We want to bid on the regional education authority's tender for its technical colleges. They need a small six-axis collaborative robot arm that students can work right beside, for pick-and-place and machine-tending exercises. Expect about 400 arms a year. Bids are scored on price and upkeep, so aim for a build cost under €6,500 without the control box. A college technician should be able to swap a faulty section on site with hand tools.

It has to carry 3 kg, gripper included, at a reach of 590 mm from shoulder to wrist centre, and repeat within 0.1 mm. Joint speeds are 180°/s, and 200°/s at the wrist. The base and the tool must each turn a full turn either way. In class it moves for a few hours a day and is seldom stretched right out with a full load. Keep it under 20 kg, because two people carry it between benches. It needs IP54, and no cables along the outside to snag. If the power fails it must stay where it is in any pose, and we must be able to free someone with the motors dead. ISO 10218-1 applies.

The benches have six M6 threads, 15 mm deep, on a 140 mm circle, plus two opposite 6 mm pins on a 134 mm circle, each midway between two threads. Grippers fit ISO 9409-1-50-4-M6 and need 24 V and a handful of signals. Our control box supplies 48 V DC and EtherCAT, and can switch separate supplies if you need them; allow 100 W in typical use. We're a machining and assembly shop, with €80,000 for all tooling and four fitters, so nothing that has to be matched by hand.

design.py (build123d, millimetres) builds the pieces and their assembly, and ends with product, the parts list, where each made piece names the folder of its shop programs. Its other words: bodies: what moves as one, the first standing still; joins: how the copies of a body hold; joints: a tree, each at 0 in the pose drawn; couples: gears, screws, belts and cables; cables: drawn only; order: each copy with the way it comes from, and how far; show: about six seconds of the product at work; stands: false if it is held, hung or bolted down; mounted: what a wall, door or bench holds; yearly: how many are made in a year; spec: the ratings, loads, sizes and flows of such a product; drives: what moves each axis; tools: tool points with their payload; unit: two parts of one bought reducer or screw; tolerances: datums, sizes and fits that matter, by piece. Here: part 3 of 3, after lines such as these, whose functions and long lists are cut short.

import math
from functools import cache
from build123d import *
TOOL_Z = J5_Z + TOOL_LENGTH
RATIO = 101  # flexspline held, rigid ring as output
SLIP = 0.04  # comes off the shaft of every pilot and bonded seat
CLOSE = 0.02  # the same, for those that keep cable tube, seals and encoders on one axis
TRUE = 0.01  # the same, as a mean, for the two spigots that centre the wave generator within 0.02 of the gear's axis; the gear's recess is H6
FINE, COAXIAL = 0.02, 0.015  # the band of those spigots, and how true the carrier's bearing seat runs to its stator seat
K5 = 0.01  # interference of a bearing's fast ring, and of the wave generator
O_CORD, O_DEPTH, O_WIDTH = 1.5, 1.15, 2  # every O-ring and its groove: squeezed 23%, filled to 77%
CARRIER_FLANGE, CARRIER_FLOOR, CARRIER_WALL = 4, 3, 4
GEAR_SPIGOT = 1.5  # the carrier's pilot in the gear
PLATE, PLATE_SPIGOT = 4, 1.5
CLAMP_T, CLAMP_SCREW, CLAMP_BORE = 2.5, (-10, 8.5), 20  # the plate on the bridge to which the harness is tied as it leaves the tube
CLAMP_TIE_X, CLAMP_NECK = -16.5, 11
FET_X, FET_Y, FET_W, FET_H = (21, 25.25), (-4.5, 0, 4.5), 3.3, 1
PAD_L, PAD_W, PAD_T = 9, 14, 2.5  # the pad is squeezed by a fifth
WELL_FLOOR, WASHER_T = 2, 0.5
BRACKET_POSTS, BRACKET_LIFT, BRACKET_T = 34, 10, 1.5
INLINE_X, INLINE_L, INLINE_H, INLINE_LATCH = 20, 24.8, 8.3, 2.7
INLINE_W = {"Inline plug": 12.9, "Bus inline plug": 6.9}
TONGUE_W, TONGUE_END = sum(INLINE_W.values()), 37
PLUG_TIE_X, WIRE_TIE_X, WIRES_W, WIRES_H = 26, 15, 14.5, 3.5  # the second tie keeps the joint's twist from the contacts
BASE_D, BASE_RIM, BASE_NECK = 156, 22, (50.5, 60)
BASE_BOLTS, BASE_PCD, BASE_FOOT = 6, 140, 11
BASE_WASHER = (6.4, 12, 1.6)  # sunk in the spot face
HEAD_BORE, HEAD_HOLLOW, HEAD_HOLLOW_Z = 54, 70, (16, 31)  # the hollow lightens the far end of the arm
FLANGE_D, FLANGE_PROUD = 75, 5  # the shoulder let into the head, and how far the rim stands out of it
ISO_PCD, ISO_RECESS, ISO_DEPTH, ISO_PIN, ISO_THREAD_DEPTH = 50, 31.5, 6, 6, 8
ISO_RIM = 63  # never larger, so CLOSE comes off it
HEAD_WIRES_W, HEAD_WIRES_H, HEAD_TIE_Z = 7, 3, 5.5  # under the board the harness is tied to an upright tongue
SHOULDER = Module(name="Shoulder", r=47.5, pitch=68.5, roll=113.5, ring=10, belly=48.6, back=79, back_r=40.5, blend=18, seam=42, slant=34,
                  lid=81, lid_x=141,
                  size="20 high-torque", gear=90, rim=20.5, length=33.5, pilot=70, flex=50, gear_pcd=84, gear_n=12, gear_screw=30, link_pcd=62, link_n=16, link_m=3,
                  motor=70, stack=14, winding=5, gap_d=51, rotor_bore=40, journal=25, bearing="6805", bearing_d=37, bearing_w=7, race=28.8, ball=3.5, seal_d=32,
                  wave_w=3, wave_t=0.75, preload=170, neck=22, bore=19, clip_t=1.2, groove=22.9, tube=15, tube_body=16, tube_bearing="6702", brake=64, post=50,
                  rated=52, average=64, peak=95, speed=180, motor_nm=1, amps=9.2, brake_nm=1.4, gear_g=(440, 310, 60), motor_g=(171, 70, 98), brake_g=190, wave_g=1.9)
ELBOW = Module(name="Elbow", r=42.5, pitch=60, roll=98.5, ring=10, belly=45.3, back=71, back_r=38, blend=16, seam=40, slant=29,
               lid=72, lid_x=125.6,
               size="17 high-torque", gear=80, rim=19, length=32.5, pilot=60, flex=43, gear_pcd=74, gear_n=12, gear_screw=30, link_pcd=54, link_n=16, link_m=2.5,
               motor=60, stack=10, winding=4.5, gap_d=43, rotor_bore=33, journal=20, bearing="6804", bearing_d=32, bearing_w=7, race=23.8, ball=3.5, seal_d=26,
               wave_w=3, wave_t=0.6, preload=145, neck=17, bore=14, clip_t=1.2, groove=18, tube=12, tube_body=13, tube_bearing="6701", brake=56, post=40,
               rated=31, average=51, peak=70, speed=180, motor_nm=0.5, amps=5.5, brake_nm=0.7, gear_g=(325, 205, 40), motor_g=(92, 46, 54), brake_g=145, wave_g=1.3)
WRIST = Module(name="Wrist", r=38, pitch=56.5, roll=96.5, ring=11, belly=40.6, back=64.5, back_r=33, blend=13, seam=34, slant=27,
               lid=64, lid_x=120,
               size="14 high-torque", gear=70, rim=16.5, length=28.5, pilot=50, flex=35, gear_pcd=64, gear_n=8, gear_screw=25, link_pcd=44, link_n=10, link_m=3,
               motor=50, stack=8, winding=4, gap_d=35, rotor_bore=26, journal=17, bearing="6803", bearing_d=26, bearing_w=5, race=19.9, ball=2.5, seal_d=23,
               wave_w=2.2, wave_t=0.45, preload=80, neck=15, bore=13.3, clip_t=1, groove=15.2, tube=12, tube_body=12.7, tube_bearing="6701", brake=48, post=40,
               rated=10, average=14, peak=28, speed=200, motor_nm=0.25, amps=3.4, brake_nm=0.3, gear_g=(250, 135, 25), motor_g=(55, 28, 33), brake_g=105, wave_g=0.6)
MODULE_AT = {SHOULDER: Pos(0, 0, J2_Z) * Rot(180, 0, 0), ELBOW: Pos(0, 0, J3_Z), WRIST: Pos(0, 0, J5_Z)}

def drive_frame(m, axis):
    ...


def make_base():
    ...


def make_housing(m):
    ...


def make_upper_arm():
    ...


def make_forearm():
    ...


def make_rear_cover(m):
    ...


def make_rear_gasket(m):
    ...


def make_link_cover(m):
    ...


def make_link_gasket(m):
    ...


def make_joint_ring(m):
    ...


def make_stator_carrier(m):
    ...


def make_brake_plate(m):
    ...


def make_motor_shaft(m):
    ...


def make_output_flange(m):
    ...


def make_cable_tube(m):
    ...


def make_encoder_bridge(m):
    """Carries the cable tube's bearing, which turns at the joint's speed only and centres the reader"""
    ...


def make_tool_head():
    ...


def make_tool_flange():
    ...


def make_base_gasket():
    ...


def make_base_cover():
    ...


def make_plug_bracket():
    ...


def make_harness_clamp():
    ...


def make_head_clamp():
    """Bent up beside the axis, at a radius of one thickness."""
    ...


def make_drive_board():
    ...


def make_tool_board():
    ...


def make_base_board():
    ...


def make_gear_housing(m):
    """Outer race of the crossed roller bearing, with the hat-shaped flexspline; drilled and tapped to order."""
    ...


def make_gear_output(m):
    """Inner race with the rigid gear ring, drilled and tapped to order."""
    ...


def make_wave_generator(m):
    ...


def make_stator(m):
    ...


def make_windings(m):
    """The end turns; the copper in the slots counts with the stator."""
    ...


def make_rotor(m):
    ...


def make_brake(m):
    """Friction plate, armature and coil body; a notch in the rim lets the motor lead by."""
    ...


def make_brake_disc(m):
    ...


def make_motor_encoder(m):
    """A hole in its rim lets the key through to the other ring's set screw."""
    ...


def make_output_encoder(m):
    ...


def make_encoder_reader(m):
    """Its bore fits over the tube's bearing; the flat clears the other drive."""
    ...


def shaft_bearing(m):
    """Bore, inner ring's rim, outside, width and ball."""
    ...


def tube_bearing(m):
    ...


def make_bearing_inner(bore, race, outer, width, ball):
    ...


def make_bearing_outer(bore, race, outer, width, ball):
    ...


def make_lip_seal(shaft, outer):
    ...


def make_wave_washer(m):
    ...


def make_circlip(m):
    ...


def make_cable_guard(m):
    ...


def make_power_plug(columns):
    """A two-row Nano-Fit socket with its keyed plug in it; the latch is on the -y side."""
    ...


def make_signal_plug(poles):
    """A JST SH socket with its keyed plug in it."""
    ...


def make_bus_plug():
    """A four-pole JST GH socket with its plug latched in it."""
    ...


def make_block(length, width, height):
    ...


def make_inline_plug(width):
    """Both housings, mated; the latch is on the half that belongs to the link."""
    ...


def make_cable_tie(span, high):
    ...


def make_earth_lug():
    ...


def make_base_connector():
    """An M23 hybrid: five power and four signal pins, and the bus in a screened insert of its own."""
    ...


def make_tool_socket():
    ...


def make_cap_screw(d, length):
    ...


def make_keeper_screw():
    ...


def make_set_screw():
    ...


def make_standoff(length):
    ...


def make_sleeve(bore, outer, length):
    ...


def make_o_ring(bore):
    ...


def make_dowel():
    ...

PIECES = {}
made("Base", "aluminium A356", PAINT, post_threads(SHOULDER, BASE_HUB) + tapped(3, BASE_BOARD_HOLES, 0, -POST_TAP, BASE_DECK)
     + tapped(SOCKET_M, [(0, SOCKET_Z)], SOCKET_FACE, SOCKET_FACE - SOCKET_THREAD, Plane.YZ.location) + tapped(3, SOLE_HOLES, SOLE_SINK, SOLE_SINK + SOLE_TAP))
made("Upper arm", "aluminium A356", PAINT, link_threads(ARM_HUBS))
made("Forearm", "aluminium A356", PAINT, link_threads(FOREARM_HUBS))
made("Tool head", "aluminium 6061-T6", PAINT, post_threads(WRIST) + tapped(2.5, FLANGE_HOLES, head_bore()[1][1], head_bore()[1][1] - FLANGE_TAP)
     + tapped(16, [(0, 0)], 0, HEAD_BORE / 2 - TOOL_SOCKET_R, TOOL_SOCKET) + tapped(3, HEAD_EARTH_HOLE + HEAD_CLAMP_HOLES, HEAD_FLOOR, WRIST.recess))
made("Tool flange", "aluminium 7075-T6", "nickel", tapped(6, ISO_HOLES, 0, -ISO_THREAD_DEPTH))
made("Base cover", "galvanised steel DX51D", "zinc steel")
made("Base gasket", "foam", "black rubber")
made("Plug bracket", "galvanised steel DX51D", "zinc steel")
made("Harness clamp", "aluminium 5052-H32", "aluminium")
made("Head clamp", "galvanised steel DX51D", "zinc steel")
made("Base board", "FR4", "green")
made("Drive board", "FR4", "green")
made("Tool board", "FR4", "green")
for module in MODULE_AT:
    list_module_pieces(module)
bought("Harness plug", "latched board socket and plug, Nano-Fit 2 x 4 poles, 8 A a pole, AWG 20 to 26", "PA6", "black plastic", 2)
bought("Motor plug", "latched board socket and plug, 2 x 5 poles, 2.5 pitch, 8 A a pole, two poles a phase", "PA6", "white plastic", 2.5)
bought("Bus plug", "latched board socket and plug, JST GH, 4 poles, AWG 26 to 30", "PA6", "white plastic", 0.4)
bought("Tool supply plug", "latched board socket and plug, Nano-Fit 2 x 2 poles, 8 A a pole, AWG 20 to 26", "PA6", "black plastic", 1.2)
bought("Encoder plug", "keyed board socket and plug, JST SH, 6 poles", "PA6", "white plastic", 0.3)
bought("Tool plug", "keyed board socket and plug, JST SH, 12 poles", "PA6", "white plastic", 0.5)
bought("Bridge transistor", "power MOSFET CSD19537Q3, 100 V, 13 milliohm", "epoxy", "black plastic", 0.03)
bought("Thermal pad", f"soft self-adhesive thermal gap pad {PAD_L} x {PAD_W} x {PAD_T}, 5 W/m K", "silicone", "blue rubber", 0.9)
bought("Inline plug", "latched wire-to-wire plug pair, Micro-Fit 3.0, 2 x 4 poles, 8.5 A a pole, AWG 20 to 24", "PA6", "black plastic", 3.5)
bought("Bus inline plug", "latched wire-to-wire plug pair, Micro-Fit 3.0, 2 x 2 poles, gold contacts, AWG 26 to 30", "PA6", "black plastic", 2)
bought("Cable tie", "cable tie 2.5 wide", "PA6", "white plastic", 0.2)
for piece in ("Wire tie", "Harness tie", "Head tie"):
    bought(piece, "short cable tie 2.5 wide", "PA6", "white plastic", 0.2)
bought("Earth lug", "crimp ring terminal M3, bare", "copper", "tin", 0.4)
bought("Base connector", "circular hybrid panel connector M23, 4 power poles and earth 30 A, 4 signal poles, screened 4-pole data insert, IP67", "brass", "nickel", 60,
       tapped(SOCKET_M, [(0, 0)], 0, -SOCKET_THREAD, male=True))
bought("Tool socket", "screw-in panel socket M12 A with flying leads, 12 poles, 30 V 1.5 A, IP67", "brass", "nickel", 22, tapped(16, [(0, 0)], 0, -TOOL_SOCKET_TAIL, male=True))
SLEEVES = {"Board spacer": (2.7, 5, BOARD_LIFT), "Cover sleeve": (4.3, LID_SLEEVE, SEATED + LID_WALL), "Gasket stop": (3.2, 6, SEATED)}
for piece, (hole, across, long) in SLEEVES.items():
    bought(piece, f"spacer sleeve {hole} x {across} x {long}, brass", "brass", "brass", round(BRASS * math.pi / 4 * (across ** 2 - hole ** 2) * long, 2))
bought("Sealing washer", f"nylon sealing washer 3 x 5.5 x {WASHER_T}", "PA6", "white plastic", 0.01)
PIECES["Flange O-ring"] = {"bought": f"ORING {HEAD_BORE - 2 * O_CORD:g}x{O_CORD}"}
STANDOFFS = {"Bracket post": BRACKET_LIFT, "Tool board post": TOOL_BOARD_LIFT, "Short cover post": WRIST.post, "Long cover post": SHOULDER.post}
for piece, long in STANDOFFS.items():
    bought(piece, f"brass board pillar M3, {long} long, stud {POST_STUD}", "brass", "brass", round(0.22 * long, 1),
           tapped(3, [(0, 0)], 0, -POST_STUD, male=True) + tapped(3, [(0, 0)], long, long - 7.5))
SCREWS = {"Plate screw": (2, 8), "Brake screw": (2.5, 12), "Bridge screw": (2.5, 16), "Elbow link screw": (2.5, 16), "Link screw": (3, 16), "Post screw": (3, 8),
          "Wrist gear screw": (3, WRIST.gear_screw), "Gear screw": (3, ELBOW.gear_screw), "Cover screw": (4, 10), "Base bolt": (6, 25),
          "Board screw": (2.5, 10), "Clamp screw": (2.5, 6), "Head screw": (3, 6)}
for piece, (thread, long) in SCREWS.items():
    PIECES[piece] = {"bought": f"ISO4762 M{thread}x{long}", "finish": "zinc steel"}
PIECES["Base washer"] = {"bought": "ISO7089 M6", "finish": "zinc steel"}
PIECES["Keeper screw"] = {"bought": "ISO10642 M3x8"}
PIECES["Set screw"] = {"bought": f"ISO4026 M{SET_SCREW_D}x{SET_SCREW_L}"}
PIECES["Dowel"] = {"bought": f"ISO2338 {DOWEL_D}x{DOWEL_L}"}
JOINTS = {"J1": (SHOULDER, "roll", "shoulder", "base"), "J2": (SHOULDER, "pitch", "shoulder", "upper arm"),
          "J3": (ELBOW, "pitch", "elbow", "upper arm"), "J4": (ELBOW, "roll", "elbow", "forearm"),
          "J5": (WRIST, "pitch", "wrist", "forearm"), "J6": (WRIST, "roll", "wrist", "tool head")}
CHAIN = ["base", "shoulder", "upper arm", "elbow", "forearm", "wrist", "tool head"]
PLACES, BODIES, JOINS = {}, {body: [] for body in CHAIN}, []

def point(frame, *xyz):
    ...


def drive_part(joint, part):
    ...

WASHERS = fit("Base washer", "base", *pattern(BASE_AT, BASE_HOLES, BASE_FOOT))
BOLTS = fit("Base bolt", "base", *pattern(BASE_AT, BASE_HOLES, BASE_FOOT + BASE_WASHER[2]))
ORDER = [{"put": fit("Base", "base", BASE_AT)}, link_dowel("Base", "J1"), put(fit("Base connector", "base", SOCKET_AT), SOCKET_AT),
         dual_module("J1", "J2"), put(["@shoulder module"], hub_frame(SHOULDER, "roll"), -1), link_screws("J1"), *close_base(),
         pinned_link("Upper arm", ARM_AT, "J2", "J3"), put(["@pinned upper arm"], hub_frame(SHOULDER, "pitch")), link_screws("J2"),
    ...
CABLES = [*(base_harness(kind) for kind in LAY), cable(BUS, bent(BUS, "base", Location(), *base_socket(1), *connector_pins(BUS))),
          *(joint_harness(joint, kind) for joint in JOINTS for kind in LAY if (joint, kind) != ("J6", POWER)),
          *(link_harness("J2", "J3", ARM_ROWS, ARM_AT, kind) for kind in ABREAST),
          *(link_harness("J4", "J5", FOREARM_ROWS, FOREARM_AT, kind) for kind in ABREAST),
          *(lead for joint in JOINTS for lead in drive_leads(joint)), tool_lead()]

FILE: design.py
def hinge(joint):
    m, axis = JOINTS[joint][:2]
    return {"type": "hinge", "at": point(MODULE_AT[m] * drive_frame(m, axis), 0, 0, m.rim / 2), "axis": [1, 0, 0] if axis == "pitch" else [0, 0, 1]}


def centring_limits(m):
    """Drawing limits of the faces that hold the wave generator on the gear's axis; each piece has them turned in one chucking."""
    in_gear = {"at": [(m.gear_recess - TRUE) / 2, 0, GEAR_SPIGOT / 2], "size": [0, FINE]}
    front_seat = {"at": [(m.bearing_d - K5) / 2, 0, m.bearing_w / 2 - CARRIER_FLOOR], "size": "JS6", "position": COAXIAL}
    mouth = {"at": [(m.motor + SLIP) / 2, 0, m.plate_top], "size": "JS6", "position": COAXIAL}
    in_mouth = {"at": [(m.motor + SLIP - TRUE) / 2, 0, m.plate_top - PLATE_SPIGOT / 2], "size": [-FINE / 2, FINE / 2]}
    rear_seat = {"at": [m.bearing_d / 2, 0, m.plate_top], "size": "H6", "position": FINE}
    return {f"{m.name} stator carrier": {"features": [in_gear, front_seat, mouth]}, f"{m.name} brake plate": {"features": [in_mouth, rear_seat]}}


def copies(piece, shape):
    return [place * shape for place in PLACES[piece]]


if __name__ == "__main__":
    assembly = Compound(children=[
        *copies("Base", make_base()),  # Base
        *copies("Base cover", make_base_cover()),  # Base cover
        *copies("Base gasket", make_base_gasket()),  # Base gasket
        *copies("Upper arm", make_upper_arm()),  # Upper arm
        *copies("Forearm", make_forearm()),  # Forearm
        *copies("Tool head", make_tool_head()),  # Tool head
        *copies("Tool flange", make_tool_flange()),  # Tool flange
        *copies("Shoulder housing", make_housing(SHOULDER)),  # Shoulder housing
        *copies("Shoulder rear cover", make_rear_cover(SHOULDER)),  # Shoulder rear cover
        *copies("Shoulder rear gasket", make_rear_gasket(SHOULDER)),  # Shoulder rear gasket
        *copies("Shoulder link cover", make_link_cover(SHOULDER)),  # Shoulder link cover
        *copies("Shoulder link gasket", make_link_gasket(SHOULDER)),  # Shoulder link gasket
        *copies("Shoulder joint ring", make_joint_ring(SHOULDER)),  # Shoulder joint ring
        *copies("Shoulder stator carrier", make_stator_carrier(SHOULDER)),  # Shoulder stator carrier
        *copies("Shoulder brake plate", make_brake_plate(SHOULDER)),  # Shoulder brake plate
        *copies("Shoulder motor shaft", make_motor_shaft(SHOULDER)),  # Shoulder motor shaft
        *copies("Shoulder output flange", make_output_flange(SHOULDER)),  # Shoulder output flange
        *copies("Shoulder cable tube", make_cable_tube(SHOULDER)),  # Shoulder cable tube
        *copies("Shoulder gear flexspline", make_gear_housing(SHOULDER)),  # Shoulder gear flexspline
        *copies("Shoulder gear output", make_gear_output(SHOULDER)),  # Shoulder gear output
        *copies("Shoulder wave generator", make_wave_generator(SHOULDER)),  # Shoulder wave generator
        *copies("Shoulder stator", make_stator(SHOULDER)),  # Shoulder stator
        *copies("Shoulder windings", make_windings(SHOULDER)),  # Shoulder windings
        *copies("Shoulder rotor", make_rotor(SHOULDER)),  # Shoulder rotor
        *copies("Shoulder brake", make_brake(SHOULDER)),  # Shoulder brake
        *copies("Shoulder brake disc", make_brake_disc(SHOULDER)),  # Shoulder brake disc
        *copies("Shoulder motor encoder ring", make_motor_encoder(SHOULDER)),  # Shoulder motor encoder ring
        *copies("Shoulder output encoder ring", make_output_encoder(SHOULDER)),  # Shoulder output encoder ring
        *copies("Shoulder encoder reader", make_encoder_reader(SHOULDER)),  # Shoulder encoder reader
        *copies("Shoulder bearing inner ring", make_bearing_inner(*shaft_bearing(SHOULDER))),  # Shoulder bearing inner ring
        *copies("Shoulder bearing outer ring", make_bearing_outer(*shaft_bearing(SHOULDER))),  # Shoulder bearing outer ring
        *copies("Shoulder wave washer", make_wave_washer(SHOULDER)),  # Shoulder wave washer
        *copies("Shoulder encoder bridge", make_encoder_bridge(SHOULDER)),  # Shoulder encoder bridge
        *copies("Shoulder tube bearing inner ring", make_bearing_inner(*tube_bearing(SHOULDER))),  # Shoulder tube bearing inner ring
        *copies("Shoulder tube bearing outer ring", make_bearing_outer(*tube_bearing(SHOULDER))),  # Shoulder tube bearing outer ring
        *copies("Shoulder circlip", make_circlip(SHOULDER)),  # Shoulder circlip
        *copies("Shoulder cable guard", make_cable_guard(SHOULDER)),  # Shoulder cable guard
        *copies("Shoulder output seal", make_lip_seal(SHOULDER.pilot - SLIP, SHOULDER.pilot + 8)),  # Shoulder output seal
        *copies("Shoulder shaft seal", make_lip_seal(SHOULDER.land, SHOULDER.seal_d)),  # Shoulder shaft seal
        *copies("Shoulder tip seal", make_lip_seal(SHOULDER.neck, SHOULDER.neck + 6)),  # Shoulder tip seal
        *copies("Shoulder carrier O-ring", make_o_ring(SHOULDER.face_ring)),  # Shoulder carrier O-ring
        *copies("Shoulder output O-ring", make_o_ring(SHOULDER.spigot_ring)),  # Shoulder output O-ring
        *copies("Elbow housing", make_housing(ELBOW)),  # Elbow housing
        *copies("Elbow rear cover", make_rear_cover(ELBOW)),  # Elbow rear cover
        *copies("Elbow rear gasket", make_rear_gasket(ELBOW)),  # Elbow rear gasket
        *copies("Elbow link cover", make_link_cover(ELBOW)),  # Elbow link cover
        *copies("Elbow link gasket", make_link_gasket(ELBOW)),  # Elbow link gasket
        *copies("Elbow joint ring", make_joint_ring(ELBOW)),  # Elbow joint ring
        *copies("Elbow stator carrier", make_stator_carrier(ELBOW)),  # Elbow stator carrier
        *copies("Elbow brake plate", make_brake_plate(ELBOW)),  # Elbow brake plate
        *copies("Elbow motor shaft", make_motor_shaft(ELBOW)),  # Elbow motor shaft
        *copies("Elbow output flange", make_output_flange(ELBOW)),  # Elbow output flange
        *copies("Elbow cable tube", make_cable_tube(ELBOW)),  # Elbow cable tube
        *copies("Elbow gear flexspline", make_gear_housing(ELBOW)),  # Elbow gear flexspline
        *copies("Elbow gear output", make_gear_output(ELBOW)),  # Elbow gear output
        *copies("Elbow wave generator", make_wave_generator(ELBOW)),  # Elbow wave generator
        *copies("Elbow stator", make_stator(ELBOW)),  # Elbow stator
        *copies("Elbow windings", make_windings(ELBOW)),  # Elbow windings
        *copies("Elbow rotor", make_rotor(ELBOW)),  # Elbow rotor
        *copies("Elbow brake", make_brake(ELBOW)),  # Elbow brake
        *copies("Elbow brake disc", make_brake_disc(ELBOW)),  # Elbow brake disc
        *copies("Elbow motor encoder ring", make_motor_encoder(ELBOW)),  # Elbow motor encoder ring
        *copies("Elbow output encoder ring", make_output_encoder(ELBOW)),  # Elbow output encoder ring
        *copies("Elbow encoder reader", make_encoder_reader(ELBOW)),  # Elbow encoder reader
        *copies("Elbow bearing inner ring", make_bearing_inner(*shaft_bearing(ELBOW))),  # Elbow bearing inner ring
        *copies("Elbow bearing outer ring", make_bearing_outer(*shaft_bearing(ELBOW))),  # Elbow bearing outer ring
        *copies("Elbow wave washer", make_wave_washer(ELBOW)),  # Elbow wave washer
        *copies("Elbow encoder bridge", make_encoder_bridge(ELBOW)),  # Elbow encoder bridge
        *copies("Elbow tube bearing inner ring", make_bearing_inner(*tube_bearing(ELBOW))),  # Elbow tube bearing inner ring
        *copies("Elbow tube bearing outer ring", make_bearing_outer(*tube_bearing(ELBOW))),  # Elbow tube bearing outer ring
        *copies("Elbow circlip", make_circlip(ELBOW)),  # Elbow circlip
        *copies("Elbow cable guard", make_cable_guard(ELBOW)),  # Elbow cable guard
        *copies("Elbow output seal", make_lip_seal(ELBOW.pilot - SLIP, ELBOW.pilot + 8)),  # Elbow output seal
        *copies("Elbow shaft seal", make_lip_seal(ELBOW.land, ELBOW.seal_d)),  # Elbow shaft seal
        *copies("Elbow tip seal", make_lip_seal(ELBOW.neck, ELBOW.neck + 6)),  # Elbow tip seal
        *copies("Elbow carrier O-ring", make_o_ring(ELBOW.face_ring)),  # Elbow carrier O-ring
        *copies("Elbow output O-ring", make_o_ring(ELBOW.spigot_ring)),  # Elbow output O-ring
        *copies("Wrist housing", make_housing(WRIST)),  # Wrist housing
        *copies("Wrist rear cover", make_rear_cover(WRIST)),  # Wrist rear cover
        *copies("Wrist rear gasket", make_rear_gasket(WRIST)),  # Wrist rear gasket
        *copies("Wrist link cover", make_link_cover(WRIST)),  # Wrist link cover
        *copies("Wrist link gasket", make_link_gasket(WRIST)),  # Wrist link gasket
        *copies("Wrist joint ring", make_joint_ring(WRIST)),  # Wrist joint ring
        *copies("Wrist stator carrier", make_stator_carrier(WRIST)),  # Wrist stator carrier
        *copies("Wrist brake plate", make_brake_plate(WRIST)),  # Wrist brake plate
        *copies("Wrist motor shaft", make_motor_shaft(WRIST)),  # Wrist motor shaft
        *copies("Wrist output flange", make_output_flange(WRIST)),  # Wrist output flange
        *copies("Wrist cable tube", make_cable_tube(WRIST)),  # Wrist cable tube
        *copies("Wrist gear flexspline", make_gear_housing(WRIST)),  # Wrist gear flexspline
        *copies("Wrist gear output", make_gear_output(WRIST)),  # Wrist gear output
        *copies("Wrist wave generator", make_wave_generator(WRIST)),  # Wrist wave generator
        *copies("Wrist stator", make_stator(WRIST)),  # Wrist stator
        *copies("Wrist windings", make_windings(WRIST)),  # Wrist windings
        *copies("Wrist rotor", make_rotor(WRIST)),  # Wrist rotor
        *copies("Wrist brake", make_brake(WRIST)),  # Wrist brake
        *copies("Wrist brake disc", make_brake_disc(WRIST)),  # Wrist brake disc
        *copies("Wrist motor encoder ring", make_motor_encoder(WRIST)),  # Wrist motor encoder ring
        *copies("Wrist output encoder ring", make_output_encoder(WRIST)),  # Wrist output encoder ring
        *copies("Wrist encoder reader", make_encoder_reader(WRIST)),  # Wrist encoder reader
        *copies("Wrist bearing inner ring", make_bearing_inner(*shaft_bearing(WRIST))),  # Wrist bearing inner ring
        *copies("Wrist bearing outer ring", make_bearing_outer(*shaft_bearing(WRIST))),  # Wrist bearing outer ring
        *copies("Wrist wave washer", make_wave_washer(WRIST)),  # Wrist wave washer
        *copies("Wrist encoder bridge", make_encoder_bridge(WRIST)),  # Wrist encoder bridge
        *copies("Wrist tube bearing inner ring", make_bearing_inner(*tube_bearing(WRIST))),  # Wrist tube bearing inner ring
        *copies("Wrist tube bearing outer ring", make_bearing_outer(*tube_bearing(WRIST))),  # Wrist tube bearing outer ring
        *copies("Wrist circlip", make_circlip(WRIST)),  # Wrist circlip
        *copies("Wrist cable guard", make_cable_guard(WRIST)),  # Wrist cable guard
        *copies("Wrist output seal", make_lip_seal(WRIST.pilot - SLIP, WRIST.pilot + 8)),  # Wrist output seal
        *copies("Wrist shaft seal", make_lip_seal(WRIST.land, WRIST.seal_d)),  # Wrist shaft seal
        *copies("Wrist tip seal", make_lip_seal(WRIST.neck, WRIST.neck + 6)),  # Wrist tip seal
        *copies("Wrist carrier O-ring", make_o_ring(WRIST.face_ring)),  # Wrist carrier O-ring
        *copies("Wrist output O-ring", make_o_ring(WRIST.spigot_ring)),  # Wrist output O-ring
        *copies("Plug bracket", make_plug_bracket()),  # Plug bracket
        *copies("Drive board", make_drive_board()),  # Drive board
        *copies("Tool board", make_tool_board()),  # Tool board
        *copies("Base board", make_base_board()),  # Base board
        *copies("Harness clamp", make_harness_clamp()),  # Harness clamp
        *copies("Head clamp", make_head_clamp()),  # Head clamp
        *copies("Inline plug", make_inline_plug(INLINE_W["Inline plug"])),  # Inline plug
        *copies("Bus inline plug", make_inline_plug(INLINE_W["Bus inline plug"])),  # Bus inline plug
        *copies("Cable tie", make_cable_tie(TONGUE_W, BRACKET_T + INLINE_H)),  # Cable tie
        *copies("Wire tie", make_cable_tie(WIRES_W, BRACKET_T + WIRES_H)),  # Wire tie
        *copies("Harness tie", make_cable_tie(CLAMP_NECK, CLAMP_T + WIRES_H)),  # Harness tie
        *copies("Head tie", make_cable_tie(HEAD_WIRES_W, BRACKET_T + HEAD_WIRES_H)),  # Head tie
        *copies("Earth lug", make_earth_lug()),  # Earth lug
        *copies("Base connector", make_base_connector()),  # Base connector
        *copies("Tool socket", make_tool_socket()),  # Tool socket
        *copies("Keeper screw", make_keeper_screw()),  # Keeper screw
        *copies("Dowel", make_dowel()),  # Dowel
        *copies("Set screw", make_set_screw()),  # Set screw
        *copies("Harness plug", make_power_plug(4)),  # Harness plug
        *copies("Motor plug", make_power_plug(5)),  # Motor plug
        *copies("Bus plug", make_bus_plug()),  # Bus plug
        *copies("Tool supply plug", make_power_plug(2)),  # Tool supply plug
        *copies("Encoder plug", make_signal_plug(6)),  # Encoder plug
        *copies("Tool plug", make_signal_plug(12)),  # Tool plug
        *copies("Bridge transistor", make_block(FET_W, FET_W, FET_H)),  # Bridge transistor
        *copies("Thermal pad", make_block(PAD_L, PAD_W, PAD_T)),  # Thermal pad
        *copies("Board spacer", make_sleeve(*SLEEVES["Board spacer"])),  # Board spacer
        *copies("Cover sleeve", make_sleeve(*SLEEVES["Cover sleeve"])),  # Cover sleeve
        *copies("Gasket stop", make_sleeve(*SLEEVES["Gasket stop"])),  # Gasket stop
        *copies("Sealing washer", make_sleeve(3, 5.5, WASHER_T)),  # Sealing washer
        *copies("Flange O-ring", make_o_ring(HEAD_BORE - 2 * O_CORD)),  # Flange O-ring
        *copies("Bracket post", make_standoff(STANDOFFS["Bracket post"])),  # Bracket post
        *copies("Tool board post", make_standoff(STANDOFFS["Tool board post"])),  # Tool board post

        *copies("Short cover post", make_standoff(STANDOFFS["Short cover post"])),  # Short cover post
        *copies("Long cover post", make_standoff(STANDOFFS["Long cover post"])),  # Long cover post
        *copies("Plate screw", make_cap_screw(*SCREWS["Plate screw"])),  # Plate screw
        *copies("Brake screw", make_cap_screw(*SCREWS["Brake screw"])),  # Brake screw
        *copies("Bridge screw", make_cap_screw(*SCREWS["Bridge screw"])),  # Bridge screw
        *copies("Elbow link screw", make_cap_screw(*SCREWS["Elbow link screw"])),  # Elbow link screw
        *copies("Link screw", make_cap_screw(*SCREWS["Link screw"])),  # Link screw
        *copies("Post screw", make_cap_screw(*SCREWS["Post screw"])),  # Post screw
        *copies("Wrist gear screw", make_cap_screw(*SCREWS["Wrist gear screw"])),  # Wrist gear screw
        *copies("Gear screw", make_cap_screw(*SCREWS["Gear screw"])),  # Gear screw
        *copies("Cover screw", make_cap_screw(*SCREWS["Cover screw"])),  # Cover screw
        *copies("Board screw", make_cap_screw(*SCREWS["Board screw"])),  # Board screw
        *copies("Clamp screw", make_cap_screw(*SCREWS["Clamp screw"])),  # Clamp screw
        *copies("Head screw", make_cap_screw(*SCREWS["Head screw"])),  # Head screw
        *copies("Base washer", make_sleeve(*BASE_WASHER)),  # Base washer
        *copies("Base bolt", make_cap_screw(*SCREWS["Base bolt"])),  # Base bolt
    ])

product = {
    "name": "Six-axis collaborative robot arm",
    "yearly": 400,
    "pieces": PIECES,
    "bodies": BODIES,
    "joins": JOINS,
    "tolerances": {**{piece: limits for m in MODULE_AT for piece, limits in centring_limits(m).items()},
                   "Tool flange": {"features": [{"at": [(ISO_RIM - CLOSE) / 2, 0, -FLANGE_PROUD / 2], "size": [-CLOSE, CLOSE]}]}},
    # The drives have no stops. The controller keeps J2, J3 and J5 short of their range, where the arm would meet itself or the table
    "joints": [*({"name": joint, "on": on, "moves": moves, "range": [-360, 360], **hinge(joint)} for joint, on, moves in zip(JOINTS, CHAIN, CHAIN[1:])),
               *({"name": f"{joint} rotor", "on": case, "moves": f"{joint} rotor", **hinge(joint)} for joint, (_, _, case, _) in JOINTS.items())],
    # The rotor drives the joint: wave generator, flexspline, rigid ring. It is listed as following whichever of the last two moves
    "couples": [{"follows": f"{joint} rotor", "drive": joint, "ratio": RATIO if CHAIN.index(output) > CHAIN.index(case) else -RATIO, "unit": True,
                 "between": [drive_part(joint, "wave generator"), drive_part(joint, "gear output" if CHAIN.index(output) > CHAIN.index(case) else "gear flexspline")]}
                for joint, (_, _, case, output) in JOINTS.items()],
    # Rated is the gear's torque for its full life at 2000 rpm; "average" is the most that it may bear for good. The drives' current limits set the peaks.
    "drives": [{"joint": joint, "by": [drive_part(joint, "stator"), drive_part(joint, "rotor")], "rated": m.rated, "peak": m.peak, "speed": m.speed, "brake": True}
               for joint, (m, *_) in JOINTS.items()],
    "tools": [{"on": "Tool flange-1", "at": [0, 0, TOOL_Z], "payload_kg": 3}],
    "cables": CABLES,
    "order": ORDER,
    "show": [{"move": dict(zip(JOINTS, pose)), "seconds": seconds} for pose, seconds in (
        ((-30, 20, 75, 0, 85, -180), 1.5), ((-30, 42, 80, 0, 58, -180), 0.6), ((-30, 20, 75, 0, 85, -180), 0.5), ((40, 5, 70, 90, 60, 0), 1.5),
        ((110, 25, 70, 0, 85, 180), 1.5), ((110, 45, 74, 0, 61, 180), 0.6), ((0, 0, 0, 0, 0, 0), 1.5))],
    "stands": False,
    "mounted": ["Base-1", *BOLTS],
    # The height counts the bolts' ends in the table; the arm itself stands TOOL_Z - TABLE_Z high
    "spec": {"grams": 17000, "size": [None, BASE_D, TOOL_Z], "volts": 48, "watts": 100, "ip": 54,
             "mates": [["Tool flange-1", f"PCD {ISO_PCD}"], ["Base-1", f"PCD {BASE_PCD}"]]},
}
